**Hand-over note after the visit to a builder of small assembly and test stations**

They want a ball screw linear actuator: a motor-driven slider that carries a load plate to programmed positions. Today they align guide, screw and motor themselves and lose a day per station. They would take 6,000 a year.

**Duty**
- Stroke 500 mm, stopping anywhere, repeating within 0.05 mm.
- Load 40 kg lying flat, its centre up to 50 mm above the load face.
- Push 209 N, 300 N briefly. Top speed 980 mm/s. Not together: 40 kg at 300 mm/s and 3 kg at 980 mm/s will do, both at 0.3 g.
- Some stand upright with 8 kg. Guards keep people out from under these.
- 4,000 km of travel.
- Running into either end at working speed must do no damage.
- Supply 24 V, 84 W, from a controller elsewhere; one cable.
- Indoors, 0 to 40 °C, IP20.

**Room**
- 900 mm long without the cable, 85 mm wide, 85 mm high.
- Load face at most 70 mm above the frame. Mass at most 6.5 kg.

**Fits to**
- Frame: two rows of M5 fixings, 40 mm apart, six a row at 100 mm pitch. Some frames are bolted from above, others from below. Two 4 mm pins, 5 mm high, stand 500 mm apart on the centre line. They are level with the end fixings when bolted from above, and half a pitch off when bolted from below.
- Load plate: four M5 screws, 40 mm across by 50 mm along the travel; two 5 mm pins at opposite corners of a 40 x 32 mm rectangle.

**Service and price**
- A fitter must change the motor within 10 minutes, without touching load or alignment.
- Factory cost: 350 dollars at most.

---

**What the loads come to**

At 0.3 g the full load needs (40 + 5.5) x 2.94 + 15 = 149 N. The 5.5 kg allows for slider, screw and rotor, and the 15 N for drag. Light work at 980 mm/s needs (3 + 5.5) x 2.94 + 15 = 40 N. Upright, 8 kg needs 78 + 5 + 40 + 15 = 138 N. So the 209 N push sizes the drive and 980 mm/s sizes the screw.

**Decisions**

1. **Lead 16 mm.** The screw turns at 980 / 16 = 61 rev/s, or 3,675 rpm. At 90% efficiency, 0.6 N m pushes 2π x 0.6 x 0.9 / 0.016 = 212 N. A 24 mm lead would give 141 N, too little. An 8 mm lead would need 7,350 rpm, which the screw can't bear (decision 2).

2. **A 12 mm screw, held at both ends.** With the slider at the motor end, 579 mm of screw runs free. Nut and fixed bearings clamp one end and a tip bearing supports the other. On the 10 mm root its first critical speed is about 5,600 rpm, so 3,675 is 65% of it. Without the tip bearing it would drop to about 1,300 rpm. A matched angular contact pair, 8 x 22 x 7, takes thrust both ways at the motor end. The tip bearing can slide 1 mm in its seat as the screw warms.

3. **Rolled screw, stepper motor.** The brief asks for repeatability, not absolute accuracy, so the cost aim decides for a rolled C10 screw over a ground one, and for a closed-loop stepper over a servo. A 56 mm stepper holds 1.2 N m, and half of that gives the rated push. The 300 N peak takes 0.85 N m. A 42 mm stepper holds about 0.5 N m and would fail. An encoder of 800 counts a turn reads 16 / 800 = 0.02 mm.

4. **Motor in line.** Beside the body, a 56 mm motor would make 129 mm of width against 85. In line it costs length, which we have. It also sets the screw's height: 28.2 mm of motor, 1.4 mm of cover and 0.5 mm of clearance need 30.1 mm, so the axis lies at 31 mm.

5. **The guide is built into the base.** Two bought size 15 carriages beside the nut need 2 x 34 + 28 = 96 mm of width. One under the nut puts the load face at 8 + 24 + 13 + 29 = 74 mm: floor, carriage, half the nut's flange, and the height from the screw's axis to the load face. Instead, hardened rails sit in the base's walls and the slider's flanks, with two circuits of sixty 3.175 mm balls between them. The load face is then at 60 mm.

6. **Two rails a track.** A one-piece Gothic track needs a wheel dressed to that profile. Split in two, each rail has one plain R1.7 flank that touches the balls at 45 degrees. The slider's tracks ease off at their ends, so I count 23 of the 27 balls in each loaded row.
   - Weight: 392 / (46 x 0.707) = 12 N a ball.
   - Pitching: a push of 300 N at the height of the load's centre, 79 mm above the screw, gives 24 N m, which adds 55 N on the outermost of them.
   - With up to 17 N of preload, that makes about 85 N. I estimate denting at 650 N.

7. **A steel strip closes the top.** Bellows would fold to about 75 mm at each end and bring the length to some 960 mm. A 0.1 mm magnetic stainless strip covers the 23.2 mm slot, held down by magnets. The slider lifts it 9 mm over R40 guides, which bends it with 200,000 x 0.1 / 80 = 250 MPa.

8. **Buffers at both ends.** Urethane rings stand 6 mm proud, at about 1.7 kN/mm. In the 2.7 mm before the slider cover would reach the cover screws they take ½ x 1.7 x 2.7² = 6 J. The worst moving load, 15 kg at 700 mm/s, brings ½ x 20.5 x 0.7² = 5 J and a blow of 4.1 kN. Ribs lead this from the front cover's boss to its upper screws. The motor-end buffer also serves for homing, so there is no switch.

9. **The motor comes off with one screw.** Motor, encoder, flange, cover and cable form a unit. A 27 mm spigot centres it, a dowel clocks it and one M3 screw holds it. The spigot enters 9 mm before the seat and the coupling's jaws meet at 6.5 mm, so the jaws arrive already centred.

10. **One cable.** It carries four motor wires and the encoder's leads, and a strain relief bushing grips it in the rear cap. The inner leads have over 110 mm of slack, so cap and cover draw off with both plugs in. Nothing electrical rides on the slider.

**Making, at 6,000 a year**
- **Base, slider body, side covers, motor cover:** extruded 6063-T6. One 60 mm cutter mills both of the base's rail grooves at once, so their gauge stays constant along the stroke.
- **Front cover, rear bracket, motor flange:** die-cast A380, cut only where they locate or fasten. Their hollow, ribbed shapes would waste most of a milled block.
- **Rails:** 100Cr6, milled, hardened and ground.
- **Return caps, turn guides, strip guides, slider cover:** moulded acetal, because balls or strip slide on them.
- **Buffers, coupling spider:** moulded urethane.
- **Rear cap, encoder housing:** moulded in PC-ABS and PBT-GF30.
- **Bearing retainer, spacers, coupling hubs, magnet holder:** milled or turned from bar.
- **Dust strip, strip clamps:** stamped. Ball retainers are bent from wire, return tubes sawn from tube, tie bolts cold-headed.
- **Bought:** screw with nut, bearings, balls, motor, magnets, plugs, screws.

**Assembly**
1. Press the rails into base and slider. Measure the gauge and pick the balls' grade for it.
2. Load the balls, close the circuits and run the slider into the base.
3. Bolt the nut into the slider.
4. Fit the rear bracket with its bearings and tighten it with the slider run up to it, so that it centres on the screw. Fit the lock nut.
5. Fit tip bearing and front cover likewise, with the slider run forward.
6. Build the motor unit aside, push it on and tighten its top screw.
7. Grease, then fit side covers, strip guides, strip, slider cover and clamps. Tighten the front clamp first and run the slider to the rear to draw out the slack.

**Check against the brief**
- Stroke: met, 500 mm plus 3 mm at each end.
- Repeatability 0.05 mm: to be tested; one count is 0.02 mm. Over distance, a C10 screw may be 0.21 mm out in 300 mm.
- 40 kg flat: met on ball load, about 85 N on the worst ball against an estimated 650 N.
- Push 209 N: met at low speed. With 15 N of drag it takes 224 x 0.016 / (2π x 0.9) = 0.63 N m, and the motor holds 1.2 N m.
- Push 300 N: to be tested. It takes 0.89 N m with drag, and a stepper gives less turning than holding, so we need the motor's torque curve first.
- 40 kg at 300 mm/s and 3 kg at 980 mm/s: to be tested. I estimate 45 N left at 980 mm/s, against 40 N needed.
- 8 kg upright: missed. The motor holds it while powered, but there is no brake, so the load drops when power fails or the stop button cuts it, and the buffers won't take a fall over the whole stroke (about 42 J). No upright unit can be released without a spring-applied brake on the screw, ahead of the coupling, that holds well over 83 x 0.016 / 2π = 0.21 N m with the power off. It costs length, mass, money, part of the 84 W and two more wires, which must unplug where the motor unit comes off.
- 4,000 km: to be tested, the strip above all. The rolling life of guide and screw has still to be worked out.
- End impact: to be tested. The buffers take the energy of driven loads. But 15 kg with its centre 50 mm above the load face tips the slider with 3.0 kN x 79 mm = 237 N m, which puts about 570 N on the outermost ball, close to the 650 N that dents. If the tracks do dent, the buffers must become softer and longer.
- One cable: met.
- 24 V, 84 W: missed as the model stands, with 3.5 A for the motor and short peaks of 4.2 A, which draw about 100 W. The controller's supply current must be limited to 3.4 A. The encoder needs 5 V from the controller, at 0.1 A, so both together would then draw 24 x 3.4 + 5 x 0.1 = 82 W. The limit takes some push at speed, so both 0.3 g moves have to be tested with it. On upright units it must come down further, by what the brake draws.
- 0 to 40 °C: to be tested; the motor may reach about 70 °C.
- IP20: to be tested with the test finger; the strip closes the slot.
- Length: met, 810 mm over the cable bushing, of 900.
- Width 73 mm of 85, height 75 mm of 85, load face 60 mm of 70: met.
- Mass: met, 5.5 kg of 6.5.
- Frame: met, with two rows of six M5 places 40 mm apart at 100 mm pitch, for either way of bolting, and a 4 mm hole and slot 500 mm apart, 5.5 mm deep. Load plate: met, with M5 threads at 40 x 50 mm and 5 mm pin holes at 40 x 32 mm. Bolting from above needs strip and side covers off, and so does greasing.
- Motor change: one screw, reached from the front with the slider pushed forward; the time is to be tested. On an upright axis the load must be propped first, since nothing but the motor holds the screw: missed there until the brake is in. How the fitter reaches the top screw when the slider is braked close to it has to be worked out. The model still lacks the brake, its wires and their plug, and this access.
- Cost: not costed; that must be done against the 350 dollars before release. Rolled screw, stepper, built-in guide, extrusions and castings serve it.
- The rear bracket and the motor unit stand 15 mm above the load face. A load that reaches more than about 79 mm behind the slider's middle meets the bracket at the end of travel. We still have to ask the buyer how far theirs reaches.

design.py (build123d, millimetres) builds the pieces and their assembly, and ends with product, the parts list, where each made piece names the folder of its shop programs. Its other words: bodies: what moves as one, the first standing still; joins: how the copies of a body hold; joints: a tree, each at 0 in the pose drawn; stops: copies that meet at the end of a range; couples: gears, screws, belts and cables; cables: drawn only; order: each copy with the way it comes from, and how far; show: about six seconds of the product at work; bends: pressed aside as the other moves; carries: the load of its use; yearly: how many are made in a year; spec: the ratings, loads, sizes and flows of such a product; drives: what moves each axis; tools: tool points with their payload; unit: two parts of one bought reducer or screw. Part 1 of 2:

FILE: design.py
"""Single-axis ball screw slider: 73 wide, 16 lead, 500 stroke, with an in-line 56 mm stepper.

The base runs along +y from its front end at y = 0; its seat is z = 0.
"""

import functools
import math

from build123d import *


# Travel
STROKE, OVERTRAVEL, LEAD = 500, 3, 16
AXIS_Z = 31
SLIDER_Y = 517

# Outline of the body, shared by base, side covers and end pieces
WIDTH, FOOT_W, FOOT_H = 73, 70, 6
TOP_Z, TOP_W, BOW_Z, TOP_R = 47.5, 70.6, 30, 3
CLEAR_Z = 0.5  # only the base stands on the seat
SEAM = 0.3

# Base
BASE_L = 650
FLOOR_Z, FLOOR_X, SLOPE_Z = 11.5, 19.5, 14.5
TROUGH_X, TROUGH_Z = 11, 10
WALL_X, WALL_Z, REBATE_X = 26, 42, 34.3
REBATE_Z = 28.5
SEAT_X = 14
HOLLOW_X, HOLLOW_Z, HOLLOW_W, HOLLOW_H = 8.3, 5.2, 9, 4.4
MOUNT_X, MOUNT_PITCH, MOUNT_COUNT = 20, 100, 6
BOLT_Y, BOLT_D, BOLT_SEAT_D, BOLT_SEAT_Z = 88, 6, 9.5, 6
THREAD_Y = BOLT_Y - MOUNT_PITCH / 2
LOCATE_D, LOCATE_DEEP, LOCATE_Y, OBLONG_Y, OBLONG_L = 4, 5.5, 588, 88, 5  # 4 H7 hole and oblong hole
END_SCREWS = [(x * side, z) for side in (-1, 1) for x, z in ((30, 27), (28, 6))]
END_THREAD, END_DRILL = 12, 15
DOWEL_X, DOWEL_Z = 32.5, 16.5  # each end piece centres on the screw by its bearing, and one dowel clocks it
DOWEL_D, DOWEL_L, DOWEL_IN, DOWEL_TIGHT, DOWEL_PLAY, DOWEL_SLOT = 3, 10, 6, 0.03, 0.03, 3.6

# Guide: two circuits of balls between four Gothic arch tracks
# A round wheel of the arch's radius can't grind one flank without cutting the other. So each track is two rails, as in a wire-race guide:
# each has one flank, they are pressed into one groove together, and the balls push each into its own corner
BALL_D, TRACK_X, TRACK_Z = 3.175, 25, 20
BASE_GAUGE, SLIDER_GAUGE, GROOVE_H = 60, 42.8, 6  # over the grooves' floors; one cutter of BASE_GAUGE cuts both of the base's at once
RAIL_GAP, RAIL_TIGHT, RAIL_LEAD_IN = 0.45, 0.03, 0.3
BASE_RAIL_BACK, SLIDER_RAIL_BACK = BASE_GAUGE / 2 - TRACK_X, TRACK_X - SLIDER_GAUGE / 2
# Each slider's balls are picked in steps of 0.002 to give PRELOAD at each flank, 0.011 across the guide. Walls and balls yield 0.001 for 30 N,
# so 0.01 of change in gauge along the stroke opens no play and puts 17 N on a contact at most; it dents at 650 N.
ARCH_R, RELIEF_X, PRELOAD = 1.7, 1.95, 0.002
ARCH_SHIFT = (ARCH_R - BALL_D / 2 + PRELOAD) * math.cos(math.radians(45))
MOUTH, MOUTH_L, CROWN, CROWN_L = 0.3, 1, 0.015, 5  # all tracks flare at their ends; the slider's also ease off, so that a ball takes its load gradually
TURN_R, RETURN_D = 3.5, 3.6
LINER_D, LINER_HOLE, LINER_PLAY = 4.6, 4.7, 0.2  # each return passage is drilled wider from both ends and lined with one tube
ROW_BALLS, TURN_ANGLES = 27, (30, 90, 150)
TURN_X = TRACK_X - TURN_R
RETURN_X = TURN_X - TURN_R
RCAP_IN, RCAP_OUT, RCAP_H, RCAP_T, RCAP_DOME_R = 7, 3.7, 15, 3, 3
RCAP_SCREWS, RCAP_HOLE = [(-4, -5), (-4, 5)], 2.4
RCAP_PEGS, RCAP_PEG_D, RCAP_PEG_L, RCAP_PEG_PLAY = [(-0.8, -5), (-0.8, 5)], 2, 2.5, 0.03  # they keep the turn in line with track and passage
SCOOP_R, SCOOP_FROM, TONGUE_X, TONGUE_W = 1.45, 1.5, 1.8, 1.1
WIRE_D, WIRE_X, WIRE_Y, WIRE_WRAP = 0.6, 2.15, 1.8, 120  # the ball retainer hooks round both return caps; in the base, the furrow keeps it on
WIRE_R = TURN_R + WIRE_X
FURROW_W, FURROW_X = 1.6, 2.6  # between the base's rails, for the retainer and the scoops' tongues
SPOOL_R, SPOOL_H = 2, 6

# Side covers, and the magnets and clamps that hold the dust strip over their slot
SLOT_W, DECK_T, SKIRT_T = 23.2, 2, 1.35
MAGNET_X, MAGNET_W, MAGNET_T = 13.25, 1.5, 0.8
COVER_SCREW_X, COVER_SCREW_Y = 19.5, 3.5
CLAMP_W, CLAMP_L, CLAMP_T, CLAMP_R = 29, 9, 0.91, 2
CLAMP_SCREW_X, CLAMP_SCREW_Y = 8, 1.2
DECK_Z = TOP_Z - DECK_T
LUG_W, LUG_L, LUG_Z, WEB_W = 47, 7, 41, 19
CLAMP_THREAD, CLAMP_DRILL = 5.8, 6.7

# Die castings
CAST_WALL, CAST_STOCK, CAST_R, DRAFT_OUT, DRAFT_IN, PAD_D = 2.5, 0.4, 0.8, 1.5, 3, 10

# Front cover
FRONT_T, FRONT_TOP_T, FRONT_BEND_Z, FRONT_R = 13, 9, 24, 2
FRONT_SEAT_D, FRONT_SEAT_Y = 8, -8.7
TIP_BOSS_D, TIP_BOSS_L, TIP_SEAT_L, TIP_RIB_T, TIP_RIB_PITCH = 22.4, 16.5, 7, 4, 7
TIP_BEARING = (6, 15, 5)  # 696
TIP_BEARING_Y = 10.5

# Rear bracket; its y runs from the base's rear end
UNIT_W, UNIT_TOP_W, UNIT_BOW_Z, UNIT_TOP_Z, UNIT_FOOT_R = 60, 54.4, 50, 75, 2
FLANGE_T, BRACKET_L = 6, 27
TOWER_Y, CREASE_Z, RIDGE_Y, TOWER_R, TOWER_DRAFT = 5, 58, 24, 1, 0.7
ARCH_W, ARCH_FLOOR_Z, ARCH_Z, ARCH_Y = 6.2, 60.5, 64, 21
SCALLOP_R = 4.2
NOSE_D, NOSE_H, NOSE_L = 36, 27, 7.2
FIXED_BEARING = (8, 22, 7)  # 708, a pair back to back
SHOULDER_D, SHOULDER_T = 18, 2.5
BARREL_D, SPIGOT_D, SPIGOT_L = 32, 27, 9  # the motor unit's spigot enters before the coupling's jaws meet
UNIT_DOWEL_X, UNIT_DOWEL_Z, UNIT_DOWEL_HOLE = 12, 7.5, 3.2  # it clocks the motor unit
RETAINER_T, RETAINER_SPIGOT, RETAINER_GAP = 8.1, 2.4, 0.7  # the gap lets its screws clamp the outer rings, also of the narrowest matched pair
RETAINER_SCREWS = [(x, z) for x in (-14.5, 14.5) for z in (-3.5, 3.5)]  # their heads pass between those of the nut's screws
RETAINER_THREAD, RETAINER_DRILL, RETAINER_RELIEF = 6.5, 8, 1.5
BEARING_Y = RETAINER_SPIGOT - RETAINER_GAP - NOSE_L
SHOULDER_Y = BEARING_Y + 2 * FIXED_BEARING[2]

# Ball screw and nut
SCREW_D, SCREW_ROOT, SCREW_LEADS = 12, 10, 39  # four starts, a groove every 4
SPACER_D, SPACER_L = 12, 4  # one under the lock nut, one as thrust collar against the thread's end
LOCK_NUT_AF, LOCK_NUT_T, LOCK_NUT_H = 13, 6.8, 9.2  # M8 x 1 with a nylon insert
JOURNAL_L, JOURNAL_THREAD, DRIVE_L = 29, 14, 9.5
SHAFT_D, SHAFT_PLAY, SHAFT_FLAT, FLAT_L = 6.35, 0.01, 0.5, 8
NUT_D, NUT_PLAY, NUT_L, NUT_FLANGE = 22, 0.02, 28, (28, 26, 5)  # its body is its pilot in the slider's 22 H7 seat
NUT_SCREWS = [(x, z) for x in (-10.5, 10.5) for z in (-9.5, 9.5)]

# Buffers: urethane of 95 Shore A, 6 proud and backed over their whole base, about 1.7 kN/mm. They take 6 J in the 2.7 that the slider cover
# has left to the cover screws; the most that a rated load brings at its speed is 5 J (15 kg at 700 mm/s, with screw and rotor).
BUFFER_D, BUFFER_BORE, BUFFER_L, BUFFER_SEAT = 22, 14, 9.5, 3.5
BUFFER_TIGHT, BEAD_D, GROOVE_D, GROOVE_W = 0.4, 23.2, 23.4, 1.5  # a bead in a groove keeps each buffer in

# Slider; its y runs from its middle
SLIDER_L, SLIDER_X, SLIDER_Z = 90, 24, 12.5
SNOUT_D, SNOUT_L = 27, 4.5  # it carries the front buffer
HAUNCH_Z, BACK_X, BACK_Z, NECK_X = 36, 15, 44.5, 11
TABLE_UNDER_Z, TABLE_Z, STEP_Z = 48.3, 55, 50.5
PAD_X, PAD_Y, PAD_W, PAD_L, PAD_Z = 20, 20.5, 9, 21, 60
STEP_Y = PAD_Y + PAD_L / 2
LOAD_THREADS = [(x, y) for x in (-PAD_X, PAD_X) for y in (-25, 25)]  # M5, 10 deep
LOAD_DOWELS = [(-PAD_X, -16), (PAD_X, 16)]  # 5 H7
LOAD_DEEP, LOAD_DOWEL_D, LOAD_DOWEL_DEEP = 10, 5, 9
NUT_THREAD, NUT_DRILL, RCAP_THREAD, RCAP_DRILL = 8.5, 10, 6, 7.5
HOOD_W, HOOD_L, HOOD_TOP_W, HOOD_TOP_L, HOOD_Z, HOOD_T = 71, 126, 65.6, 123, 59.2, 1.6
BAND_W, BAND_H = 28, 0.4
HOOD_SCREWS = [(-PAD_X, 0), (PAD_X, 0)]
HOOD_RIB_Y, HOOD_RIB_H, HOOD_PLAY = 38, 8.5, 0.35

# The dust strip's way: over a guide and under a shoe in the slider cover, both of STRIP_R, which bends a 0.1 strip with 250 MPa
STRIP_R = 40
RAMP_W, RAMP_T, RAMP_FROM, RAMP_KNEE = 27, 1.5, 3, 26
PEG_X, PEG_Y, PEG_D, PEG_L = 8, 20, 3, 4
TAB_X, TAB_Y, TAB_W, TAB_L = 16, 6.5, 5, 5
SHOE_FROM, SHOE_TO, SHOE_T, SHOE_PITCH, SHOE_RIBS = 45.5, 62.3, 1.2, 5.5, 5

# Dust strip: hard-rolled ferritic stainless, which the magnets hold; it is flat when free, and the slider lifts it as it passes
STRIP_W, STRIP_T, STRIP_SLOT_L = 27.5, 0.1, 5  # slots for the clamps' screws take up its slack
STRIP_LAND_R = 60  # from each guide it sweeps under the shoe and down onto the magnets
STRIP_END_Y = CLAMP_SCREW_Y - CLAMP_L / 2
STRIP_RISE = TABLE_Z + RAMP_T - TOP_Z
STRIP_SLOPE = math.degrees(math.acos(1 - STRIP_RISE / (STRIP_R + STRIP_T + STRIP_LAND_R)))
STRIP_LAND_Y = RAMP_KNEE + (STRIP_R + STRIP_T + STRIP_LAND_R) * math.sin(math.radians(STRIP_SLOPE))
CLAMP_Z = TOP_Z + STRIP_T

# Coupling
HUB_D, HUB_L, JAW_L, JAW_BORE, JAW_LEAD_IN, HUB_GAP = 20, 9, 7, 10, 0.6, 8
HUB_WEB, HUB_VENT = 1, 4  # each hub stops on its shaft's end by this web
SPIDER_ARM, SPIDER_TIGHT, SPIDER_L, SPIDER_BORE = 4, 0.2, 7, 7  # it leaves 1 of end play, as do the jaws

# Motor, NEMA 23 face
MOTOR_S, MOTOR_L, MOTOR_PITCH, MOTOR_PILOT, MOTOR_PILOT_L = 56.4, 56, 47.14, 38.1, 1.6
MOTOR_FLANGE_T, MOTOR_SHAFT_L, MOTOR_FLAT_L, TAIL_D, TAIL_L = 5, 21, 15, 5, 5.5
STACK_FROM, STACK_L, YOKE_R, ROTOR_R, POLES, POLE_W, ROTOR_TEETH = 13, 29, 23.5, 17, 8, 5, 50
AIR_GAP, POLE_TEETH, TOOTH_SLOT, POLE_TOOTH_H = 0.07, 5, 1.2, 0.7
MOTOR_BEARING, MOTOR_BEARING_Z = (8, 22, 7), (1.5, 47)
MOTOR_SCREWS = [(x * MOTOR_PITCH / 2, z * MOTOR_PITCH / 2) for x in (-1, 1) for z in (-1, 1)]
MOTOR_THREAD, MOTOR_DRILL, TOP_THREAD, TOP_DRILL = 8.5, 11, 7, 8.5
MOTOR_SOCKET, MOTOR_SOCKET_Z = (9.6, 7.4, 8), 38  # its plug passes the rear cap's hole

# Motor flange, motor cover and rear cap
PLATE_T, PLATE_FLOOR, ADAPTER_D, ADAPTER_BORE, PILOT_DEEP = 5, 3, 43, 22, 3
LIP_T, LIP_L, LIP_PLAY = 1.6, 3, 0.15
SLEEVE_L, SLEEVE_T = 106, 1.4
ENDCAP_T, ENDCAP_RIB_Z = 2.2, 38
TIE_SCREWS = [(-24, 64), (24, 64)]  # through cap and cover into the motor flange
TIE_L, TIE_SHANK, TIE_ROLLED, TIE_HEAD, TIE_SOCKET = 113, 2.7, 10, (5.6, 2.4), (2, 1.5)  # M3
PORT_D, PORT_BORE, PORT_SLIT = 6.4, 3.8, 2
CABLE_D, CABLE_Z = 6.8, 64.5
PLUG_AT = (4, 898, 0)

# Encoder
RING_D, RING_BORE, RING_L, EAR_X, EAR_THREAD = 30, 27, 11, 17.5, 9
HOLDER_D, HOLDER_L, HOLDER_GAP, POLE_MAGNET = 9, 8.3, 0.5, (6, 2.5)
HOLDER_BORE, HOLDER_POCKET, HOLDER_VENT = 5.05, 6.1, 3.5
BOARD_W, BOARD_DOWN, BOARD_UP, BOARD_T, BOARD_R, BOARD_HOLE = 42, 16, 22, 1.6, 2, 2.7
SOCKET, SOCKET_UP = (10.75, 4.05, 4.25), 21.2  # JST GH, 6 poles

# Places along the axis
HUB_Y = BASE_L + BEARING_Y + JOURNAL_L + DRIVE_L + HUB_WEB
ADAPTER_Y = BASE_L + BRACKET_L
MOTOR_Y = HUB_Y + HUB_GAP + HUB_WEB + MOTOR_SHAFT_L
ADAPTER_L = MOTOR_Y - ADAPTER_Y
TAIL_Y = MOTOR_Y + MOTOR_L
ENDCAP_Y = ADAPTER_Y + PLATE_T + SLEEVE_L
BOARD_Y = TAIL_Y + RING_L + BOARD_T
RETAINER_Y = BASE_L - NOSE_L - RETAINER_GAP - RETAINER_T

TAP_DRILL = {2: 1.6, 2.5: 2.05, 3: 2.5, 4: 3.3, 5: 4.2}
CLEARANCE = {2.5: 2.9, 3: 3.4, 4: 4.5}
UP = (Align.CENTER, Align.CENTER, Align.MIN)
DOWN = (Align.CENTER, Align.CENTER, Align.MAX)


def front(y, z=0):
    """A plane across the axis that faces the front end; its own y is up."""
    return Plane((0, y, z), x_dir=(1, 0, 0), z_dir=(0, -1, 0))


def rear(y, z=0):
    """A plane across the axis that faces the motor end; its own y is up."""
    return Plane((0, y, z), x_dir=(-1, 0, 0), z_dir=(0, 1, 0))


def drilled(d, deep):
    Cylinder(d / 2, deep, align=DOWN, mode=Mode.SUBTRACT)


def tapped(d, thread, deep):
    drilled(d, thread)
    drilled(TAP_DRILL[d], deep)


def seat(d, deep, lead_in=0.5):
    """A bore with a chamfer at its mouth."""
    drilled(d, deep)
    Cone(d / 2, d / 2 + lead_in, lead_in, align=DOWN, mode=Mode.SUBTRACT)


def buffer_seat():
    seat(BUFFER_D, BUFFER_SEAT)
    with Locations((0, 0, GROOVE_W - BUFFER_SEAT)):
        drilled(GROOVE_D, GROOVE_W)


def at_dowel(plane, x=DOWEL_X, z=DOWEL_Z):
    return Pos(x, 0, z) * Location(plane)


def dowel_seat():
    seat(DOWEL_D - DOWEL_TIGHT, DOWEL_IN + 1, 0.3)


def boss(d, high, angle, mode=Mode.ADD):
    """A drafted round that is d across at its plane and narrows as it goes down from there, or widens if the angle is negative."""
    Cone(d / 2 - high * math.tan(math.radians(angle)), d / 2, high, rotation=(0, 0, 90), align=DOWN, mode=mode)


def inside_corners(part):
    """The edges at which two faces meet in a hollow."""
    normals = {}
    for face in part.faces():
        for edge in face.edges():
            normals.setdefault(edge, []).append(face.normal_at(edge @ 0.5))
    return ShapeList(edge for edge, n in normals.items() if n[0].dot(n[-1]) < 0.95 and part.solid().is_inside(edge @ 0.5 + (n[0] - n[-1]) * 0.05))


def bowed(width, top_width, bottom, bow, top, top_r, foot_r=0):
    """The outline of the body and of the motor unit: upright flanks that bow inwards at the top."""
    with BuildSketch() as outline:
        with BuildLine():
            Polyline((0, bottom), (width / 2, bottom), (width / 2, bow))
            TangentArc((width / 2, bow), (top_width / 2, top), tangent=(0, 1))
            Line((top_width / 2, top), (0, top))
            mirror(about=Plane.YZ)
        make_face()
        fillet([v for v in outline.vertices().group_by(Axis.Y)[-1] if abs(v.X) > 1], top_r)
        if foot_r:
            fillet([v for v in outline.vertices().group_by(Axis.Y)[0] if abs(v.X) > 1], foot_r)
    return outline.sketch


def body_outline(inset=0, bottom=CLEAR_Z, foot_r=0):
    return bowed(WIDTH - 2 * inset, TOP_W - 2 * inset, bottom + inset, BOW_Z, TOP_Z - inset, max(TOP_R - inset, 1.5), foot_r)


def unit_outline(inset=0, bottom=CLEAR_Z, least_foot_r=1):
    return bowed(UNIT_W - 2 * inset, UNIT_TOP_W - 2 * inset, bottom + inset, UNIT_BOW_Z, UNIT_TOP_Z - inset, max(TOP_R - inset, 1.2), max(UNIT_FOOT_R - inset, least_foot_r))


def stepped_outline():
    """What cuts the end pieces back to the base's foot."""
    with BuildSketch() as outline:
        with Locations((0, CLEAR_Z)):
            RectangleRounded(FOOT_W, 2 * FOOT_H, FRONT_R, align=(Align.CENTER, Align.MIN))
        with Locations((0, FOOT_H)):
            Rectangle(WIDTH + 10, TOP_Z, align=(Align.CENTER, Align.MIN))
    return outline.sketch


def nose_outline():
    with BuildSketch() as outline:
        Circle(NOSE_D / 2)
        Rectangle(NOSE_D, NOSE_H, mode=Mode.INTERSECT)
    return outline.sketch


# ---------------------------------------------------------------- base and guide


def base_section(stock=0):
    """With stock, the section as extruded: seat and rail grooves are milled afterwards."""
    groove_x, groove = BASE_GAUGE / 2 - stock, GROOVE_H / 2 - stock
    with BuildSketch() as section:
        with BuildLine():
            Polyline(
                (0, CLEAR_Z), (SEAT_X, CLEAR_Z), (SEAT_X, -stock), (FOOT_W / 2, -stock), (FOOT_W / 2, FOOT_H), (WIDTH / 2, FOOT_H),
                (WIDTH / 2, REBATE_Z), (REBATE_X, REBATE_Z), (REBATE_X, WALL_Z), (WALL_X + 1, WALL_Z), (WALL_X, WALL_Z - 1),
                (WALL_X, TRACK_Z + groove), (groove_x, TRACK_Z + groove), (groove_x, TRACK_Z - groove), (WALL_X, TRACK_Z - groove),
                (WALL_X, SLOPE_Z), (FLOOR_X, FLOOR_Z), (TROUGH_X + 1, FLOOR_Z), (TROUGH_X, TROUGH_Z), (0, TROUGH_Z),
            )
            mirror(about=Plane.YZ)
        make_face()
        fillet([v for v in section.vertices() if abs(v.X) > WIDTH / 2 - 0.1], 0.5)
        with Locations((-HOLLOW_X, HOLLOW_Z), (HOLLOW_X, HOLLOW_Z)):
            SlotOverall(HOLLOW_W, HOLLOW_H, mode=Mode.SUBTRACT)
    return section.sketch


def floor_holes(first):
    return [(x, first + k * MOUNT_PITCH) for x in (-MOUNT_X, MOUNT_X) for k in range(MOUNT_COUNT)]


def make_base():
    with BuildPart() as base:
        extrude(rear(0) * base_section(), amount=BASE_L)
        with Locations(Plane.XY.offset(SLOPE_Z)):
            with Locations(*floor_holes(BOLT_Y)):  # for M5 socket screws from above
                drilled(BOLT_SEAT_D, SLOPE_Z - BOLT_SEAT_Z)
                drilled(BOLT_D, SLOPE_Z)
            with Locations(*floor_holes(THREAD_Y)):  # M5, for screws from below
                drilled(5, SLOPE_Z)
        with BuildSketch():
            with Locations((0, LOCATE_Y)):
                Circle(LOCATE_D / 2)
            with Locations((0, OBLONG_Y)):
                SlotOverall(OBLONG_L, LOCATE_D, rotation=90)
        extrude(amount=LOCATE_DEEP, mode=Mode.SUBTRACT)
        with Locations(front(0), rear(BASE_L)), Locations(*END_SCREWS):
            tapped(4, END_THREAD, END_DRILL)
        with Locations(at_dowel(front(0)), at_dowel(rear(BASE_L))):
            dowel_seat()
    return base.part


def track_ease(length, crowned):
    """(y, how far the flanks stand back) at each place where that changes, from one end of a rail to the other."""
    end = length / 2
    half = [(end - MOUTH_L - CROWN_L, 0), (end - MOUTH_L, CROWN), (end, MOUTH)] if crowned else [(end - MOUTH_L, 0), (end, MOUTH)]
    return [(-y, ease) for y, ease in half[::-1]] + half


def rail(length, back, relief, crowned):
    """The upper rail of a track, along y about the line of the balls' centres; its flank touches each ball at 45 degrees. Turned over, it is the lower one."""
    with BuildPart() as bar:
        with BuildSketch(front(0)) as section:
            with Locations((RAIL_GAP, 0)):
                Rectangle(back - RAIL_GAP, (GROOVE_H + RAIL_TIGHT) / 2, align=Align.MIN)
            chamfer(section.vertices().group_by(Axis.X)[-1], RAIL_LEAD_IN)
            add(relief, mode=Mode.SUBTRACT)
        extrude(amount=length / 2, both=True)
        with BuildSketch(Plane(origin=(-ARCH_SHIFT, 0, -ARCH_SHIFT))):
            Polygon((0, length / 2), (0, -length / 2), *[(-ARCH_R - ease, y) for y, ease in track_ease(length, crowned)], align=None)
        revolve(axis=Axis((-ARCH_SHIFT, 0, -ARCH_SHIFT), (0, 1, 0)), mode=Mode.SUBTRACT)
    return bar.part


def make_base_rail():
    return rail(BASE_L - 1, BASE_RAIL_BACK, SlotOverall(2 * FURROW_X, FURROW_W), crowned=False)


def make_slider_rail():
    return rail(SLIDER_L, SLIDER_RAIL_BACK, RegularPolygon(RELIEF_X, 4), crowned=True)  # the relief holds grease


def half_disc(r):
    """Half of a disc whose round rim, of radius r, follows the balls' turn."""
    with BuildPart() as disc:
        with BuildSketch(Plane.XZ):
            Rectangle(TURN_R, 2 * r, align=(Align.MIN, Align.CENTER))
            with Locations((TURN_R, 0)):
                Circle(r)
        revolve(axis=Axis.Z, revolution_arc=180)
    return disc.part


def make_return_cap():
    """Its origin is the middle of the turn, on the face that lies against the slider."""
    corner = RCAP_H / 2 - (SLOPE_Z - FLOOR_Z) + 0.5
    with BuildSketch() as outline:
        Polygon((RCAP_IN, -RCAP_H / 2), (RCAP_IN, RCAP_H / 2), (1.5, RCAP_H / 2), (-RCAP_OUT, corner), (-RCAP_OUT, -corner), (1.5, -RCAP_H / 2), align=None)
        fillet(outline.vertices(), 1)
    with BuildPart() as cap:
        with Locations(rear(0)):
            Box(4 * RCAP_IN, 2 * RCAP_H, RCAP_T, align=UP)
        add(half_disc(RCAP_DOME_R))
        add(Pos(0, WIRE_Y) * half_disc(WIRE_X + 0.1))  # the ridge for the ball retainer
        extrude(rear(0) * outline.sketch, amount=2 * RCAP_IN, taper=1, mode=Mode.INTERSECT)
        with BuildPart():  # the scoop fills the base's track; its tongue starts in the furrow, under the balls, which so meet the turn's wall at 20 degrees
            with BuildSketch(rear(SCOOP_FROM)), Locations((-TURN_R, 0)):
                Circle(SCOOP_R)
                Rectangle(TONGUE_X, TONGUE_W, align=(Align.MAX, Align.CENTER))
            extrude(amount=WIRE_R, taper=0.6)
            with Locations((0, WIRE_Y)):
                Cylinder(WIRE_R - WIRE_D / 2 - 0.02, RCAP_H, rotation=(0, 0, -90), mode=Mode.INTERSECT)
        with BuildSketch(Plane.XZ.offset(-WIRE_Y)), Locations((WIRE_R + WIRE_D / 4, 0)):
            Circle(0.75 * WIRE_D)
        revolve(axis=Axis((0, WIRE_Y, 0), (0, 0, 1)), revolution_arc=WIRE_WRAP + 20, mode=Mode.SUBTRACT)
        add(half_disc(RETURN_D / 2), mode=Mode.SUBTRACT)
        Cylinder(SPOOL_R + 0.1, SPOOL_H + 0.2, mode=Mode.SUBTRACT)
        with Locations(front(0)):
            with Locations(*RCAP_SCREWS):
                drilled(RCAP_HOLE, RCAP_T)
            with Locations(*RCAP_PEGS):
                Cylinder((RCAP_PEG_D - RCAP_PEG_PLAY) / 2, RCAP_PEG_L, align=UP)
        chamfer(cap.edges().group_by(Axis.Y)[0], 0.3)
    return cap.part


def make_ball_retainer():
    """A spring wire about the line between the two turns' middles; it keeps the loaded balls in when the slider is out of the base."""
    straight = SLIDER_L / 2 + WIRE_Y
    with BuildPart() as wire:
        with BuildLine() as path:
            first = CenterArc((0, -straight), WIRE_R, -WIRE_WRAP, WIRE_WRAP)
            Line((WIRE_R, -straight), (WIRE_R, straight))
            CenterArc((0, straight), WIRE_R, 0, WIRE_WRAP)
        with BuildSketch(Plane(first @ 0, z_dir=first % 0)):
            Circle(WIRE_D / 2)
        sweep(path=path.wire())
    return wire.part


def make_return_tube():
    with BuildPart() as tube:
        Cylinder(LINER_D / 2, SLIDER_L - LINER_PLAY)
        Hole(RETURN_D / 2)
        chamfer(tube.edges().filter_by(GeomType.CIRCLE).group_by(SortBy.RADIUS)[0], 0.2)
    return tube.part


def make_turn_guide():
    """The inner wall of the turn; its ends lie in the return cap's notches."""
    with BuildPart() as guide:
        with BuildSketch(Plane.XZ):
            Rectangle(SPOOL_R, SPOOL_H, align=(Align.MIN, Align.CENTER))
            with Locations((TURN_R, 0)):
                Circle(RETURN_D / 2, mode=Mode.SUBTRACT)
        revolve(axis=Axis.Z, revolution_arc=180)
    return guide.part


def make_ball():
    with BuildPart() as ball:
        Sphere(BALL_D / 2)
    return ball.part


def ball_circuit():
    """The right circuit's ball centres (x, y): loaded row, return row, rear turn, front turn."""
    row = [(k - (ROW_BALLS - 1) / 2) * SLIDER_L / ROW_BALLS for k in range(ROW_BALLS)]
    turn = [(TURN_X + TURN_R * math.cos(math.radians(a)), SLIDER_L / 2 + TURN_R * math.sin(math.radians(a))) for a in TURN_ANGLES]
    return [(TRACK_X, y) for y in row] + [(RETURN_X, y) for y in row] + turn + [(x, -y) for x, y in turn]


# ---------------------------------------------------------------- slider


def slider_section(stock=0):
    """With stock, the section as extruded: pads and rail grooves are milled afterwards."""
    groove_x, groove = SLIDER_GAUGE / 2 + stock, GROOVE_H / 2 - stock
    with BuildSketch() as section:
        with BuildLine():
            Polyline(
                (0, SLIDER_Z), (FLOOR_X, SLIDER_Z), (SLIDER_X, SLOPE_Z), (SLIDER_X, TRACK_Z - groove), (groove_x, TRACK_Z - groove),
                (groove_x, TRACK_Z + groove), (SLIDER_X, TRACK_Z + groove), (SLIDER_X, HAUNCH_Z), (BACK_X, BACK_Z), (NECK_X, BACK_Z),
                (NECK_X, TABLE_UNDER_Z), (PAD_X + PAD_W / 2, TABLE_UNDER_Z), (PAD_X + PAD_W / 2, PAD_Z + stock),
                (PAD_X - PAD_W / 2, PAD_Z + stock), (PAD_X - PAD_W / 2, TABLE_Z), (0, TABLE_Z),
            )
            mirror(about=Plane.YZ)
        make_face()
        fillet([v for v in section.vertices() if abs(abs(v.X) - NECK_X) < 0.1], 0.5)
        with Locations((0, AXIS_Z)):
            Circle(BUFFER_BORE / 2, mode=Mode.SUBTRACT)
    return section.sketch


def at_turns(points):
    """Points of a return cap, on the slider's end face for both circuits."""
    return [(side * (TURN_X + x), TRACK_Z + z) for side in (-1, 1) for x, z in points]


def pegs():
    return [(x, y) for x in (-PEG_X, PEG_X) for y in (-PEG_Y, PEG_Y)]


def make_slider_body():
    with BuildPart() as slider:
        extrude(rear(-SLIDER_L / 2) * slider_section(), amount=SLIDER_L)
        with BuildSketch(Plane.XY.offset(TABLE_Z)):  # the ribs are cut down to four pads
            Rectangle(WIDTH, SLIDER_L)
            with GridLocations(0, 2 * PAD_Y, 1, 2):
                Rectangle(WIDTH, PAD_L, mode=Mode.SUBTRACT)
        extrude(amount=PAD_Z - TABLE_Z, mode=Mode.SUBTRACT)
        with BuildSketch(Plane.XY.offset(STEP_Z)):  # the table's ends step down for the dust strip's ramps
            Rectangle(WIDTH, SLIDER_L)
            Rectangle(WIDTH, 2 * STEP_Y, mode=Mode.SUBTRACT)
        extrude(amount=PAD_Z - STEP_Z, mode=Mode.SUBTRACT)
        with BuildSketch(front(-SLIDER_L / 2, AXIS_Z)):
            Circle(SNOUT_D / 2)
            Circle(BUFFER_BORE / 2, mode=Mode.SUBTRACT)
        extrude(amount=SNOUT_L)
        with Locations(Plane.XY.offset(PAD_Z)):
            with Locations(*LOAD_THREADS):
                tapped(5, LOAD_DEEP, PAD_Z - TABLE_UNDER_Z)
            with Locations(*LOAD_DOWELS):
                seat(LOAD_DOWEL_D, LOAD_DOWEL_DEEP, 0.3)
        with Locations(Plane.XY.offset(TABLE_Z)):
            with Locations(*HOOD_SCREWS):
                drilled(2.5, TABLE_Z - TABLE_UNDER_Z)
            with Locations(*pegs()):
                seat(PEG_D, PEG_L + 0.5, 0.3)
        with Locations(rear(SLIDER_L / 2, AXIS_Z)):
            seat(NUT_D, NUT_L + 1)
            with Locations(*NUT_SCREWS):
                tapped(3, NUT_THREAD, NUT_DRILL)
        with Locations(front(-SLIDER_L / 2 - SNOUT_L, AXIS_Z)):
            buffer_seat()
        with Locations(front(-SLIDER_L / 2), rear(SLIDER_L / 2)):
            with Locations(*at_turns([(-TURN_R, 0)])):  # the balls' return passages
                seat(LINER_HOLE, SLIDER_L / 2, 0.3)
            with Locations(*at_turns(RCAP_SCREWS)):
                tapped(2, RCAP_THREAD, RCAP_DRILL)
            with Locations(*at_turns(RCAP_PEGS)):
                seat(RCAP_PEG_D, RCAP_PEG_L + 1.5, 0.15)
    return slider.part


def frustum(width, length, top_width, top_length, top):
    with BuildPart() as block:
        with BuildSketch(Plane.XY.offset(TABLE_UNDER_Z)):
            Rectangle(width, length)
        with BuildSketch(Plane.XY.offset(top)):
            Rectangle(top_width, top_length)
        loft(ruled=True)
    return block.part


def make_slider_cover():
    under = HOOD_Z - HOOD_T
    with BuildPart() as hood:
        add(frustum(HOOD_W, HOOD_L, HOOD_TOP_W, HOOD_TOP_L, HOOD_Z))
        fillet([e for e in hood.edges() if e.center().Z > TABLE_UNDER_Z + 1], 0.8)
        with BuildPart() as band:  # raised over the dust strip's way
            add(frustum(BAND_W + 0.2, HOOD_L + 2 * BAND_H, BAND_W - 0.2, HOOD_TOP_L + 2 * BAND_H, HOOD_Z + BAND_H))
            fillet(band.edges().filter_by(Axis.X).group_by(Axis.Z)[-1], 0.8)
        with BuildPart(mode=Mode.SUBTRACT) as room:
            add(frustum(HOOD_W - 2 * HOOD_T, HOOD_L - 2 * HOOD_T, HOOD_TOP_W - 1.5 * HOOD_T, HOOD_TOP_L - 1.7 * HOOD_T, under))
            fillet([e for e in room.edges() if e.center().Z > TABLE_UNDER_Z + 1], 0.6)
            with BuildPart() as channel:
                add(frustum(BAND_W + 0.2, HOOD_L - 2 * HOOD_T + 2 * BAND_H, BAND_W - 0.2, HOOD_TOP_L - 1.7 * HOOD_T + 2 * BAND_H, under + BAND_H))
                fillet(channel.edges().filter_by(Axis.X).group_by(Axis.Z)[-1], 0.6)
            with Locations(Plane.XY.offset(under)), Locations(*HOOD_SCREWS):
                boss(6.4, under - TABLE_Z, 2, Mode.SUBTRACT)
            with BuildSketch(Plane.XY.offset(under).rotated((180, 0, 0))):  # ribs that locate it on the slider's table
                with GridLocations(2 * (PAD_X + PAD_W / 2 + HOOD_PLAY) + 12, 2 * HOOD_RIB_Y, 2, 2):
                    Rectangle(12, 1.2)
            extrude(amount=HOOD_RIB_H, taper=0.6, mode=Mode.SUBTRACT)
            with Locations((0, 0, under)), GridLocations(2 * TAB_X, 2 * TAB_Y, 2, 2):  # these hold the strip guides down by their tabs
                Box(1.2, TAB_L - 2, under - TABLE_Z - RAMP_T, align=DOWN, mode=Mode.SUBTRACT)
        fillet([e for e in inside_corners(hood.part) if abs(e.center().Y) < HOOD_RIB_Y + 2 and e.center().Z < under + 0.1], 0.4)
        with BuildPart() as shoe:  # a comb of curved ribs holds the dust strip down
            with BuildSketch(Plane.XY.offset(under + BAND_H)):
                with Locations((0, SHOE_FROM)), GridLocations(SHOE_PITCH, 0, SHOE_RIBS, 1):
                    Rectangle(SHOE_T, HOOD_L / 2 - SHOE_FROM, align=(Align.CENTER, Align.MIN))
            extrude(amount=TABLE_UNDER_Z - under - BAND_H, taper=0.6)
            with Locations((0, SHOE_TO, TABLE_UNDER_Z + STRIP_R)):
                Cylinder(STRIP_R, BAND_W, rotation=(0, 90, 180), mode=Mode.INTERSECT)
            add(frustum(BAND_W, HOOD_L - HOOD_T, BAND_W, HOOD_TOP_L - HOOD_T, HOOD_Z), mode=Mode.INTERSECT)
            mirror(about=Plane.XZ)
        with BuildSketch(Plane.XY.offset(under)):
            with GridLocations(2 * PAD_X, 2 * PAD_Y, 2, 2):
                Rectangle(PAD_W + 2 * HOOD_PLAY, PAD_L + 2 * HOOD_PLAY)
        extrude(amount=HOOD_T, mode=Mode.SUBTRACT)
        with Locations(Plane.XY.offset(HOOD_Z)), Locations(*HOOD_SCREWS):
            seat(CLEARANCE[2.5], HOOD_Z - TABLE_Z, (5.6 - CLEARANCE[2.5]) / 2)
    return hood.part


def ramp_side(drop=0):
    """What lies under the dust strip's way over a guide, seen along x; drop gives its underside."""
    crest = TABLE_Z + RAMP_T
    with BuildSketch(Plane.YZ) as side:
        with Locations((RAMP_KNEE, crest - STRIP_R)):
            Circle(STRIP_R - drop)
            Rectangle(RAMP_KNEE, STRIP_R - drop, align=(Align.MAX, Align.MIN))
        with Locations((STEP_Y + 0.1, TABLE_Z)):
            Rectangle(STEP_Y, STRIP_R, align=Align.MAX)
        with Locations((RAMP_FROM, STEP_Z)):
            Rectangle(SLIDER_L / 2 - RAMP_FROM, STRIP_R, align=Align.MIN, mode=Mode.INTERSECT)
    return side.sketch


def make_strip_guide():
    with BuildPart() as guide:
        extrude(ramp_side(), amount=RAMP_W / 2, both=True)
        with BuildPart(mode=Mode.SUBTRACT):
            extrude(ramp_side(RAMP_T), amount=RAMP_W, both=True)
            with BuildSketch(Plane.XY.offset(TABLE_Z).rotated((180, 0, 0))):  # ribs that stand on the table's step
                with Locations((0, -STEP_Y - 0.5)), GridLocations(PEG_X + 2, 0, 3, 1):
                    Rectangle(1.2, SLIDER_L / 2, align=(Align.CENTER, Align.MAX))
            extrude(amount=TABLE_Z - STEP_Z, taper=1, mode=Mode.SUBTRACT)
        with Locations((0, TAB_Y, TABLE_Z)):
            Box(2 * TAB_X + TAB_W, TAB_L, RAMP_T, align=UP)
        with Locations((-PEG_X, PEG_Y, TABLE_Z), (PEG_X, PEG_Y, TABLE_Z)):
            Cylinder(PEG_D / 2 - 0.1, PEG_L, align=DOWN)
        chamfer([e for e in guide.edges().filter_by(GeomType.CIRCLE) if abs(e.center().Z - (TABLE_Z - PEG_L)) < 0.01 and e.radius < PEG_D], 0.4)
    return guide.part


def make_buffer():
    r, bore, bead = (BUFFER_D + BUFFER_TIGHT) / 2, BUFFER_BORE / 2, BEAD_D / 2
    with BuildPart() as buffer:
        with BuildSketch(Plane.XZ):
            Polygon((bore, 0), (bead - 0.6, 0), (bead, 0.6), (bead, GROOVE_W - 0.4), (r, GROOVE_W), (r, BUFFER_L - 0.6), (r - 0.6, BUFFER_L), (bore + 0.3, BUFFER_L), align=None)
        revolve(axis=Axis.Z)
    return buffer.part


# ---------------------------------------------------------------- covers over the base


def side_cover_section():
    with BuildSketch() as section:
        add(body_outline())
        with BuildSketch(mode=Mode.SUBTRACT) as inside:
            add(body_outline(SKIRT_T))
            with Locations((0, DECK_Z)):
                Rectangle(WIDTH, TOP_Z, align=(Align.CENTER, Align.MIN), mode=Mode.SUBTRACT)
            with Locations((REBATE_X - 2, WALL_Z)):  # this step rests on the base's wall
                Rectangle(5, TOP_Z, align=Align.MIN, mode=Mode.SUBTRACT)
        with Locations((SLOT_W / 2, REBATE_Z + SEAM)):
            Rectangle(WIDTH, TOP_Z, align=Align.MIN, mode=Mode.INTERSECT)
        with Locations((MAGNET_X, TOP_Z)):
            Rectangle(MAGNET_W + 0.3, 2 * MAGNET_T, mode=Mode.SUBTRACT)
    return section.sketch


def make_side_cover():
    with BuildPart() as cover:
        extrude(front(BASE_L) * side_cover_section(), amount=BASE_L)
        with Locations((COVER_SCREW_X, COVER_SCREW_Y, TOP_Z), (COVER_SCREW_X, BASE_L - COVER_SCREW_Y, TOP_Z)):
            drilled(CLEARANCE[3], DECK_T)
    return cover.part


def make_magnet_strip():
    with BuildPart() as strip:
        Box(MAGNET_W, BASE_L, MAGNET_T, align=DOWN)
    return strip.part


def make_dust_strip():
    """As it lies: on the magnets, and in a wave over the slider's two guides."""
    with BuildPart() as strip:
        with BuildSketch(Plane.XY.offset(TOP_Z)):
            with Locations((0, BASE_L / 2)):
                RectangleRounded(STRIP_W, BASE_L - 2 * STRIP_END_Y, CLAMP_R)
                with GridLocations(2 * CLAMP_SCREW_X, BASE_L - 2 * CLAMP_SCREW_Y, 2, 2):
                    SlotOverall(STRIP_SLOT_L, CLEARANCE[3], rotation=90, mode=Mode.SUBTRACT)
            with Locations((0, SLIDER_Y)):
                Rectangle(WIDTH, 2 * STRIP_LAND_Y, mode=Mode.SUBTRACT)
        extrude(amount=STRIP_T)
        with BuildSketch(Plane((0, SLIDER_Y, TOP_Z), x_dir=(0, 1, 0), z_dir=(1, 0, 0))):
            with BuildLine():
                for up in (0, STRIP_T):  # underside and top
                    crest = Line((0, STRIP_RISE + up), (RAMP_KNEE, STRIP_RISE + up))
                    fall = JernArc(crest @ 1, crest % 1, STRIP_R + up, -STRIP_SLOPE)
                    TangentArc(fall @ 1, (STRIP_LAND_Y, up), tangent=fall % 1)
                Line((STRIP_LAND_Y, 0), (STRIP_LAND_Y, STRIP_T))
                mirror(about=Plane.YZ)
            make_face()
        extrude(amount=STRIP_W / 2, both=True)
    return strip.part


def make_strip_clamp():
    with BuildPart() as clamp:
        with BuildSketch():
            RectangleRounded(CLAMP_W, CLAMP_L, CLAMP_R)
            with GridLocations(2 * CLAMP_SCREW_X, 0, 2, 1):
                Circle(CLEARANCE[3] / 2, mode=Mode.SUBTRACT)
        extrude(amount=CLAMP_T)
    return clamp.part


# ---------------------------------------------------------------- end pieces


def end_face(plane, root=0):
    """What both end pieces carry towards the base: four pads, a lug for the side covers, and on it a land for the clamp, which begins root behind the plane."""
    with BuildPart() as features:
        with Locations(plane), Locations(*END_SCREWS):
            Cone(PAD_D / 2, PAD_D / 2 - 0.1, SEAM + CAST_STOCK, align=UP)
        with BuildSketch(plane), Locations((0, (LUG_Z + DECK_Z) / 2)):
            RectangleRounded(LUG_W, DECK_Z - LUG_Z, 0.8)
        extrude(amount=LUG_L + SEAM, taper=0.6)
        with BuildSketch(plane.offset(-root)), Locations((0, (LUG_Z + 3 + TOP_Z) / 2)):
            RectangleRounded(SLOT_W - 2 * SEAM, TOP_Z - LUG_Z - 3, 0.5)
        extrude(amount=root + CLAMP_SCREW_Y + CLAMP_L / 2, taper=0.6)
    return features.part


def lug_threads(way):
    """The four M3 threads in an end piece's lug; way is the side on which the base lies."""
    with Locations(*[(x, way * CLAMP_SCREW_Y, TOP_Z) for x in (-CLAMP_SCREW_X, CLAMP_SCREW_X)]):
        tapped(3, CLAMP_THREAD, CLAMP_DRILL)
    with Locations(*[(x, way * COVER_SCREW_Y, DECK_Z) for x in (-COVER_SCREW_X, COVER_SCREW_X)]):
        drilled(3, DECK_Z - LUG_Z)


def dowel_hole(plane, deep):
    """Oblong, so that the dowel clocks an end piece and leaves it free to centre on the screw."""
    with BuildPart() as hole:
        with BuildSketch(at_dowel(plane)):
            SlotOverall(DOWEL_SLOT, DOWEL_D + DOWEL_PLAY)
        extrude(amount=-deep)
        with Locations(at_dowel(plane)):
            Cone((DOWEL_D + DOWEL_PLAY) / 2, DOWEL_SLOT / 2 + 0.1, 0.4, align=DOWN)
    return hole.part


def front_face(inset=0):
    """All that lies behind the front cover's face, which curves back at the top."""
    with BuildPart() as block:
        with BuildSketch(Plane.YZ):
            with BuildLine():
                Polyline((inset - FRONT_TOP_T, TOP_Z), (0, TOP_Z + 5), (2 * TIP_BOSS_L, TOP_Z + 5), (2 * TIP_BOSS_L, -5), (inset - FRONT_T, -5), (inset - FRONT_T, FRONT_BEND_Z))
                TangentArc((inset - FRONT_T, FRONT_BEND_Z), (inset - FRONT_TOP_T, TOP_Z), tangent=(0, 1))
            make_face()
        extrude(amount=WIDTH, both=True)
    return block.part

@functools.cache
def front_cover_casting():
    deep = FRONT_T + 1
    with BuildPart() as casting:
        extrude(front(-SEAM) * body_outline(), amount=deep, taper=DRAFT_OUT)
        add(front_face(), mode=Mode.INTERSECT)
        fillet([e for e in casting.edges() if e.bounding_box().max.Y < -1 and e.bounding_box().max.Z > 2 and not (e.bounding_box().size.X > 10 and e.center().Z < TOP_Z - 2)], FRONT_R)
        extrude(front(-SEAM) * stepped_outline(), amount=deep, taper=DRAFT_OUT, mode=Mode.INTERSECT)
        with BuildPart(mode=Mode.SUBTRACT):  # cored out from behind
            extrude(front(-SEAM) * bowed(2 * DOWEL_X - 5, 2 * DOWEL_X - 5.5, CLEAR_Z + CAST_WALL, BOW_Z, TOP_Z - CAST_WALL, 2, 2), amount=deep, taper=DRAFT_IN)
            add(front_face(CAST_WALL), mode=Mode.INTERSECT)
            with Locations(rear(-SEAM)), Locations(*END_SCREWS):
                boss(PAD_D + 1, deep, -DRAFT_IN, Mode.SUBTRACT)
            with BuildSketch(rear(-SEAM - deep)):
                with Locations((0, LUG_Z - 0.8)):
                    RectangleRounded(LUG_W + 2, 10, 1.8, align=(Align.CENTER, Align.MIN))
            extrude(amount=deep, taper=DRAFT_IN, mode=Mode.SUBTRACT)
            with BuildSketch(rear(-SEAM - deep, END_SCREWS[0][1])):  # two ribs on each side lead the buffer's blow from the boss to the upper screws
                with GridLocations(0, TIP_RIB_PITCH, 1, 2):
                    Rectangle(WIDTH, TIP_RIB_T)
            extrude(amount=deep, taper=DRAFT_IN, mode=Mode.SUBTRACT)
        add(end_face(rear(-SEAM)))
        with BuildPart():  # the tip bearing's boss, and the web that ties it to the lug
            with Locations(rear(TIP_BOSS_L, AXIS_Z)):
                boss(TIP_BOSS_D, TIP_BOSS_L + FRONT_T, -DRAFT_OUT)
            with BuildSketch(rear(-FRONT_T, AXIS_Z)):
                Rectangle(WEB_W, LUG_Z + 2 - AXIS_Z, align=(Align.CENTER, Align.MIN))
            extrude(amount=FRONT_T + LUG_L, taper=DRAFT_OUT)
            add(front_face(1), mode=Mode.INTERSECT)
        with Locations(rear(TIP_BOSS_L, AXIS_Z)):
            boss(TIP_BEARING[1] - 2 * CAST_STOCK, TIP_BOSS_L + FRONT_TOP_T, 2, Mode.SUBTRACT)
        with BuildSketch(front(LUG_L, AXIS_Z + TIP_BOSS_D / 2 + 0.4)):  # cored between boss and land
            RectangleRounded(CLAMP_SCREW_X + 1.5, 3.5, 1.2, align=(Align.CENTER, Align.MIN))
        extrude(amount=LUG_L + FRONT_TOP_T - CAST_WALL, taper=2, mode=Mode.SUBTRACT)
        fillet([e for e in inside_corners(casting.part) if e.bounding_box().min.Y < -FRONT_TOP_T / 2 and abs(e.center().X) < DOWEL_X], CAST_R)
        with Locations(front(-FRONT_T)), Locations(*END_SCREWS):
            boss(FRONT_SEAT_D, FRONT_T + FRONT_SEAT_Y, DRAFT_IN, Mode.SUBTRACT)
    return casting.part


def make_front_cover():
    with BuildPart() as cover:
        add(front_cover_casting())
        with Locations(rear(CAST_STOCK)), Locations(*END_SCREWS):
            drilled(PAD_D + 1, CAST_STOCK)
            drilled(CLEARANCE[4], FRONT_T)
        add(dowel_hole(rear(-SEAM), DOWEL_L - DOWEL_IN + 1), mode=Mode.SUBTRACT)
        with Locations(rear(TIP_BOSS_L, AXIS_Z)):
            seat(TIP_BEARING[1], TIP_SEAT_L)
        lug_threads(1)
    return cover.part


def tower_side(inset=0):
    """All that lies behind the rear bracket's upright front and its slope."""
    slope = math.atan2(UNIT_TOP_Z - CREASE_Z, RIDGE_Y - TOWER_Y)
    crease = (TOWER_Y + inset, CREASE_Z - inset * math.tan(math.pi / 4 - slope / 2))
    far = (crease[0] + 100 * math.cos(slope), crease[1] + 100 * math.sin(slope))
    with BuildPart() as block:
        with BuildSketch(Plane.YZ):
            Polygon((crease[0], -50), (far[0], -50), far, crease, align=None)
        extrude(amount=WIDTH, both=True)
    return block.part


def scallops(grow):
    """The four pockets in the bracket's flanks that take the heads of its screws."""
    with BuildSketch() as pockets:
        for x, z in END_SCREWS:
            down = 10 if z < FOOT_H + 1 else 0
            with Locations((x + math.copysign(5, x), z - down / 2)):
                RectangleRounded(2 * (SCALLOP_R + grow) + 10, 2 * (SCALLOP_R + grow) + down, SCALLOP_R + grow - 0.7)
    return pockets.sketch


@functools.cache
def rear_bracket_casting():
    back = BRACKET_L + CAST_STOCK
    deep = back - TOWER_Y
    with BuildPart() as casting:
        extrude(rear(TOWER_Y) * unit_outline(-0.25, 1), amount=deep, taper=TOWER_DRAFT)
        add(tower_side(), mode=Mode.INTERSECT)
        fillet([e for e in casting.edges() if e.bounding_box().min.Z > UNIT_BOW_Z - 1 and e.center().Y < RIDGE_Y + 1 and abs(e.center().X) > 20 and e.bounding_box().size.Z > 0.5
                or e.bounding_box().min.Z > 2 and e.bounding_box().max.Y < TOWER_Y + 0.01 and abs(e.center().X) > 20], TOWER_R)
        with BuildPart():
            extrude(front(FLANGE_T) * body_outline(), amount=FLANGE_T - SEAM, taper=DRAFT_OUT)
            extrude(front(FLANGE_T) * stepped_outline(), amount=FLANGE_T, taper=DRAFT_OUT, mode=Mode.INTERSECT)
        with BuildPart(mode=Mode.SUBTRACT):  # cored out from behind
            extrude(front(back) * unit_outline(CAST_WALL - 0.3), amount=back - FLANGE_T + 2, taper=2)
            with BuildPart(mode=Mode.SUBTRACT):
                with Locations(Pos(0, 0, CREASE_Z - 8)):
                    Box(WIDTH, 4 * BRACKET_L, UNIT_TOP_Z, align=UP)
                add(tower_side(CAST_WALL), mode=Mode.SUBTRACT)
            with Locations(Pos(0, TOWER_Y + CAST_WALL, LUG_Z + 3)):
                Box(WIDTH, 10, UNIT_TOP_Z, align=(Align.CENTER, Align.MAX, Align.MIN), mode=Mode.SUBTRACT)
            with Locations(rear(back, AXIS_Z)):
                boss(BARREL_D, back, -2, Mode.SUBTRACT)
            with Locations(rear(back, ARCH_Z)):
                boss(ARCH_W + 5, back, -2, Mode.SUBTRACT)
            with BuildSketch(at_dowel(rear(0), UNIT_DOWEL_X, UNIT_DOWEL_Z / 2)):  # a boss on the floor for the motor unit's dowel
                SlotCenterToCenter(UNIT_DOWEL_Z, 8.6, rotation=90)
            extrude(amount=back, taper=DRAFT_OUT, mode=Mode.SUBTRACT)
            extrude(rear(0) * scallops(3), amount=back, taper=1, mode=Mode.SUBTRACT)
            with BuildSketch(rear(0)):  # ribs from the barrel to the walls
                with Locations((0, AXIS_Z)):
                    Rectangle(3.4, 2 * UNIT_TOP_Z)
                with Locations((0, AXIS_Z + 8)):
                    Rectangle(WIDTH, 3.4)
            extrude(amount=back - 3, taper=1.5, mode=Mode.SUBTRACT)
        fillet([e for e in inside_corners(casting.part) if not TOWER_Y - 0.1 < e.center().Y < FLANGE_T + 0.1 and abs(e.center().X) < UNIT_W / 2], CAST_R)
        extrude(front(back) * scallops(0.4), amount=back - FLANGE_T, taper=1, mode=Mode.SUBTRACT)
        add(end_face(front(SEAM), FLANGE_T - SEAM))
        extrude(front(SEAM, AXIS_Z) * nose_outline(), amount=NOSE_L + SEAM + CAST_STOCK, taper=DRAFT_OUT)
        with Locations(front(-NOSE_L - CAST_STOCK, AXIS_Z)):
            boss(FIXED_BEARING[1] - 2 * CAST_STOCK, NOSE_L + SHOULDER_Y, 1.5, Mode.SUBTRACT)
            drilled(SHOULDER_D, back)
        with Locations(rear(back, AXIS_Z)):
            boss(SPIGOT_D - 2 * CAST_STOCK, back - SHOULDER_Y - SHOULDER_T, 2, Mode.SUBTRACT)
        with BuildSketch(front(TOWER_Y)):  # the arched pocket for the motor unit's top screw
            with Locations((0, ARCH_Z)):
                Circle(ARCH_W / 2 + 0.1)
                Rectangle(ARCH_W + 0.2, ARCH_Z - ARCH_FLOOR_Z, align=(Align.CENTER, Align.MAX))
        extrude(amount=TOWER_Y - ARCH_Y, taper=1, mode=Mode.SUBTRACT)
    return casting.part


def make_rear_bracket():
    with BuildPart() as bracket:
        add(rear_bracket_casting())
        split(bisect_by=rear(BRACKET_L), keep=Keep.BOTTOM)
        split(bisect_by=front(-NOSE_L), keep=Keep.BOTTOM)
        with Locations(front(-CAST_STOCK)), Locations(*END_SCREWS):
            drilled(PAD_D + 1, CAST_STOCK)
            drilled(CLEARANCE[4], FLANGE_T + CAST_STOCK)
        add(dowel_hole(front(SEAM), FLANGE_T - SEAM), mode=Mode.SUBTRACT)
        with Locations(front(-NOSE_L, AXIS_Z)):
            seat(FIXED_BEARING[1], NOSE_L + SHOULDER_Y)
            with Locations(*RETAINER_SCREWS):
                tapped(3, RETAINER_THREAD, RETAINER_DRILL)
        with Locations(rear(BRACKET_L)):
            with Locations((0, AXIS_Z)):
                seat(SPIGOT_D, SPIGOT_L + 0.5)
            with Locations((0, ARCH_Z)):
                drilled(CLEARANCE[3], BRACKET_L - ARCH_Y)
        with Locations(at_dowel(rear(BRACKET_L), UNIT_DOWEL_X, UNIT_DOWEL_Z)):
            dowel_seat()
        lug_threads(-1)
    return bracket.part


def make_bearing_retainer():
    """z = 0 is the face that looks at the slider."""
    with BuildPart() as retainer:
        extrude(nose_outline(), amount=RETAINER_T)
        Cylinder(FIXED_BEARING[1] / 2 - 0.03, RETAINER_T + RETAINER_SPIGOT, align=UP)
        chamfer(retainer.edges().group_by(Axis.Z)[-1], 0.3)
        with Locations(Plane.XY.rotated((180, 0, 0))):
            buffer_seat()
            drilled(BUFFER_BORE, RETAINER_T + RETAINER_SPIGOT)
            with Locations(*RETAINER_SCREWS):
                drilled(CLEARANCE[3], RETAINER_T)
        with Locations((0, 0, RETAINER_T + RETAINER_SPIGOT)):  # it bears on the outer ring only
            drilled(SHOULDER_D, RETAINER_RELIEF)
    return retainer.part


def make_bearing_spacer():
    with BuildPart() as spacer:
        Cylinder(SPACER_D / 2, SPACER_L, align=UP)
        Hole(FIXED_BEARING[0] / 2 + 0.05)
        chamfer(spacer.edges().filter_by(GeomType.CIRCLE), 0.3)
    return spacer.part


# ---------------------------------------------------------------- drive


def shaft_flat(z, way, length):
    """The flat for a set screw, on top of a shaft whose end is at z."""
    with Locations((0, SHAFT_D / 2 - SHAFT_FLAT, z - way * length / 2)):
        Box(SHAFT_D, SHAFT_D, length, align=(Align.CENTER, Align.MIN, Align.CENTER), mode=Mode.SUBTRACT)


def make_ball_screw():
    """Along z, with the fixed bearings above z = 0, and the thrust collar and the thread below it."""
    thread_end = -SPACER_L - SCREW_LEADS * LEAD
    tip = TIP_BEARING_Y - BASE_L - BEARING_Y
    with BuildSketch() as section:
        Circle(SCREW_D / 2)
        Rectangle(SCREW_ROOT, SCREW_ROOT, mode=Mode.INTERSECT)
    one_lead = Solid.extrude_linear_with_rotation(section.face(), (0, 0, 0), (0, 0, LEAD), 360)
    with BuildPart() as front_end:
        with Locations((0, 0, thread_end)):
            Cylinder(TIP_BEARING[0] / 2 + 1.2, thread_end - tip - TIP_BEARING[2], align=DOWN)
            Cylinder(TIP_BEARING[0] / 2, thread_end - tip + 2.5, align=DOWN)
        chamfer(front_end.edges().group_by(Axis.Z)[0], 0.5)
        with BuildSketch(Plane.XY.offset(tip)):  # groove for a DIN 471 circlip
            Circle(TIP_BEARING[0])
            Circle(CLIP_GROOVE / 2, mode=Mode.SUBTRACT)
        extrude(amount=-CLIP_T - 0.1, mode=Mode.SUBTRACT)
    with BuildPart() as drive_end:
        Cylinder(FIXED_BEARING[0] / 2, SPACER_L, align=DOWN)
        Cylinder(FIXED_BEARING[0] / 2, JOURNAL_L, align=UP)
        Cylinder((SHAFT_D - SHAFT_PLAY) / 2, JOURNAL_L + DRIVE_L, align=UP)
        chamfer([e for e in drive_end.edges().filter_by(GeomType.CIRCLE) if e.center().Z > JOURNAL_L + 1 or e.center().Z > 1 and e.radius > SHAFT_D / 2 + 0.1], 0.5)
        shaft_flat(JOURNAL_L + DRIVE_L, 1, FLAT_L)
    flanks = one_lead.faces().filter_by(GeomType.PLANE, reverse=True)
    thread = [flank.moved(Pos(0, 0, thread_end + k * LEAD)) for k in range(SCREW_LEADS) for flank in flanks]
    with BuildPart() as screw:
        add(Solid(Shell([*thread, *[section.face().moved(Pos(0, 0, z)) for z in (thread_end, -SPACER_L)]])), clean=False)
        add([front_end.part, drive_end.part], clean=False)
    return screw.part


def make_ball_nut():
    """z = 0 is the face of the flange that seats on the slider."""
    with BuildPart() as nut:
        with BuildSketch():
            RectangleRounded(*NUT_FLANGE[:2], 2)
            with Locations(*NUT_SCREWS):
                Circle(CLEARANCE[3] / 2, mode=Mode.SUBTRACT)
        extrude(amount=NUT_FLANGE[2])
        Cylinder((NUT_D - NUT_PLAY) / 2, NUT_L, align=DOWN)
        chamfer(nut.edges().group_by(Axis.Z)[0], 0.8)
        Hole(SCREW_D / 2 + 0.2)
    return nut.part


def inner_ring(bore, outside, width, land):
    with BuildPart() as ring:
        Cylinder(land / 2, width, align=UP)
        Hole(bore / 2)
        chamfer(ring.edges().filter_by(GeomType.CIRCLE).group_by(SortBy.RADIUS)[0], 0.2)
    return ring.part


def outer_ring(bore, outside, width, land):
    """With its balls and its shields, which lie 0.3 below the faces."""
    with BuildPart() as ring:
        Cylinder(outside / 2, width, align=UP)
        chamfer(ring.edges().filter_by(GeomType.CIRCLE), 0.2)
        Hole(land / 2 + 0.05)
        with Locations((0, 0, 0), (0, 0, width)):
            Cylinder((outside + bore - land) / 2, 0.6, mode=Mode.SUBTRACT)
    return ring.part


def make_tip_bearing_inner():
    return inner_ring(*TIP_BEARING, 8.9)


def make_tip_bearing_outer():
    return outer_ring(*TIP_BEARING, 8.9)


def make_fixed_bearing_inner():
    return inner_ring(*FIXED_BEARING, 12.5)


def make_fixed_bearing_outer():
    return outer_ring(*FIXED_BEARING, 12.5)


def make_lock_nut():
    with BuildPart() as nut:
        with BuildSketch():
            RegularPolygon(LOCK_NUT_AF / 2, 6, major_radius=False)
        extrude(amount=LOCK_NUT_T)
        with BuildPart(mode=Mode.INTERSECT) as blank:
            Cylinder(LOCK_NUT_AF / 2 + 1.1, LOCK_NUT_T, align=UP)
            chamfer(blank.edges().filter_by(GeomType.CIRCLE), 0.8, 1.1)
        with Locations((0, 0, LOCK_NUT_T)):
            Cone(LOCK_NUT_AF / 2 - 0.4, LOCK_NUT_AF / 2 - 1.3, LOCK_NUT_H - LOCK_NUT_T, align=UP)
        Hole(FIXED_BEARING[0] / 2)
    return nut.part
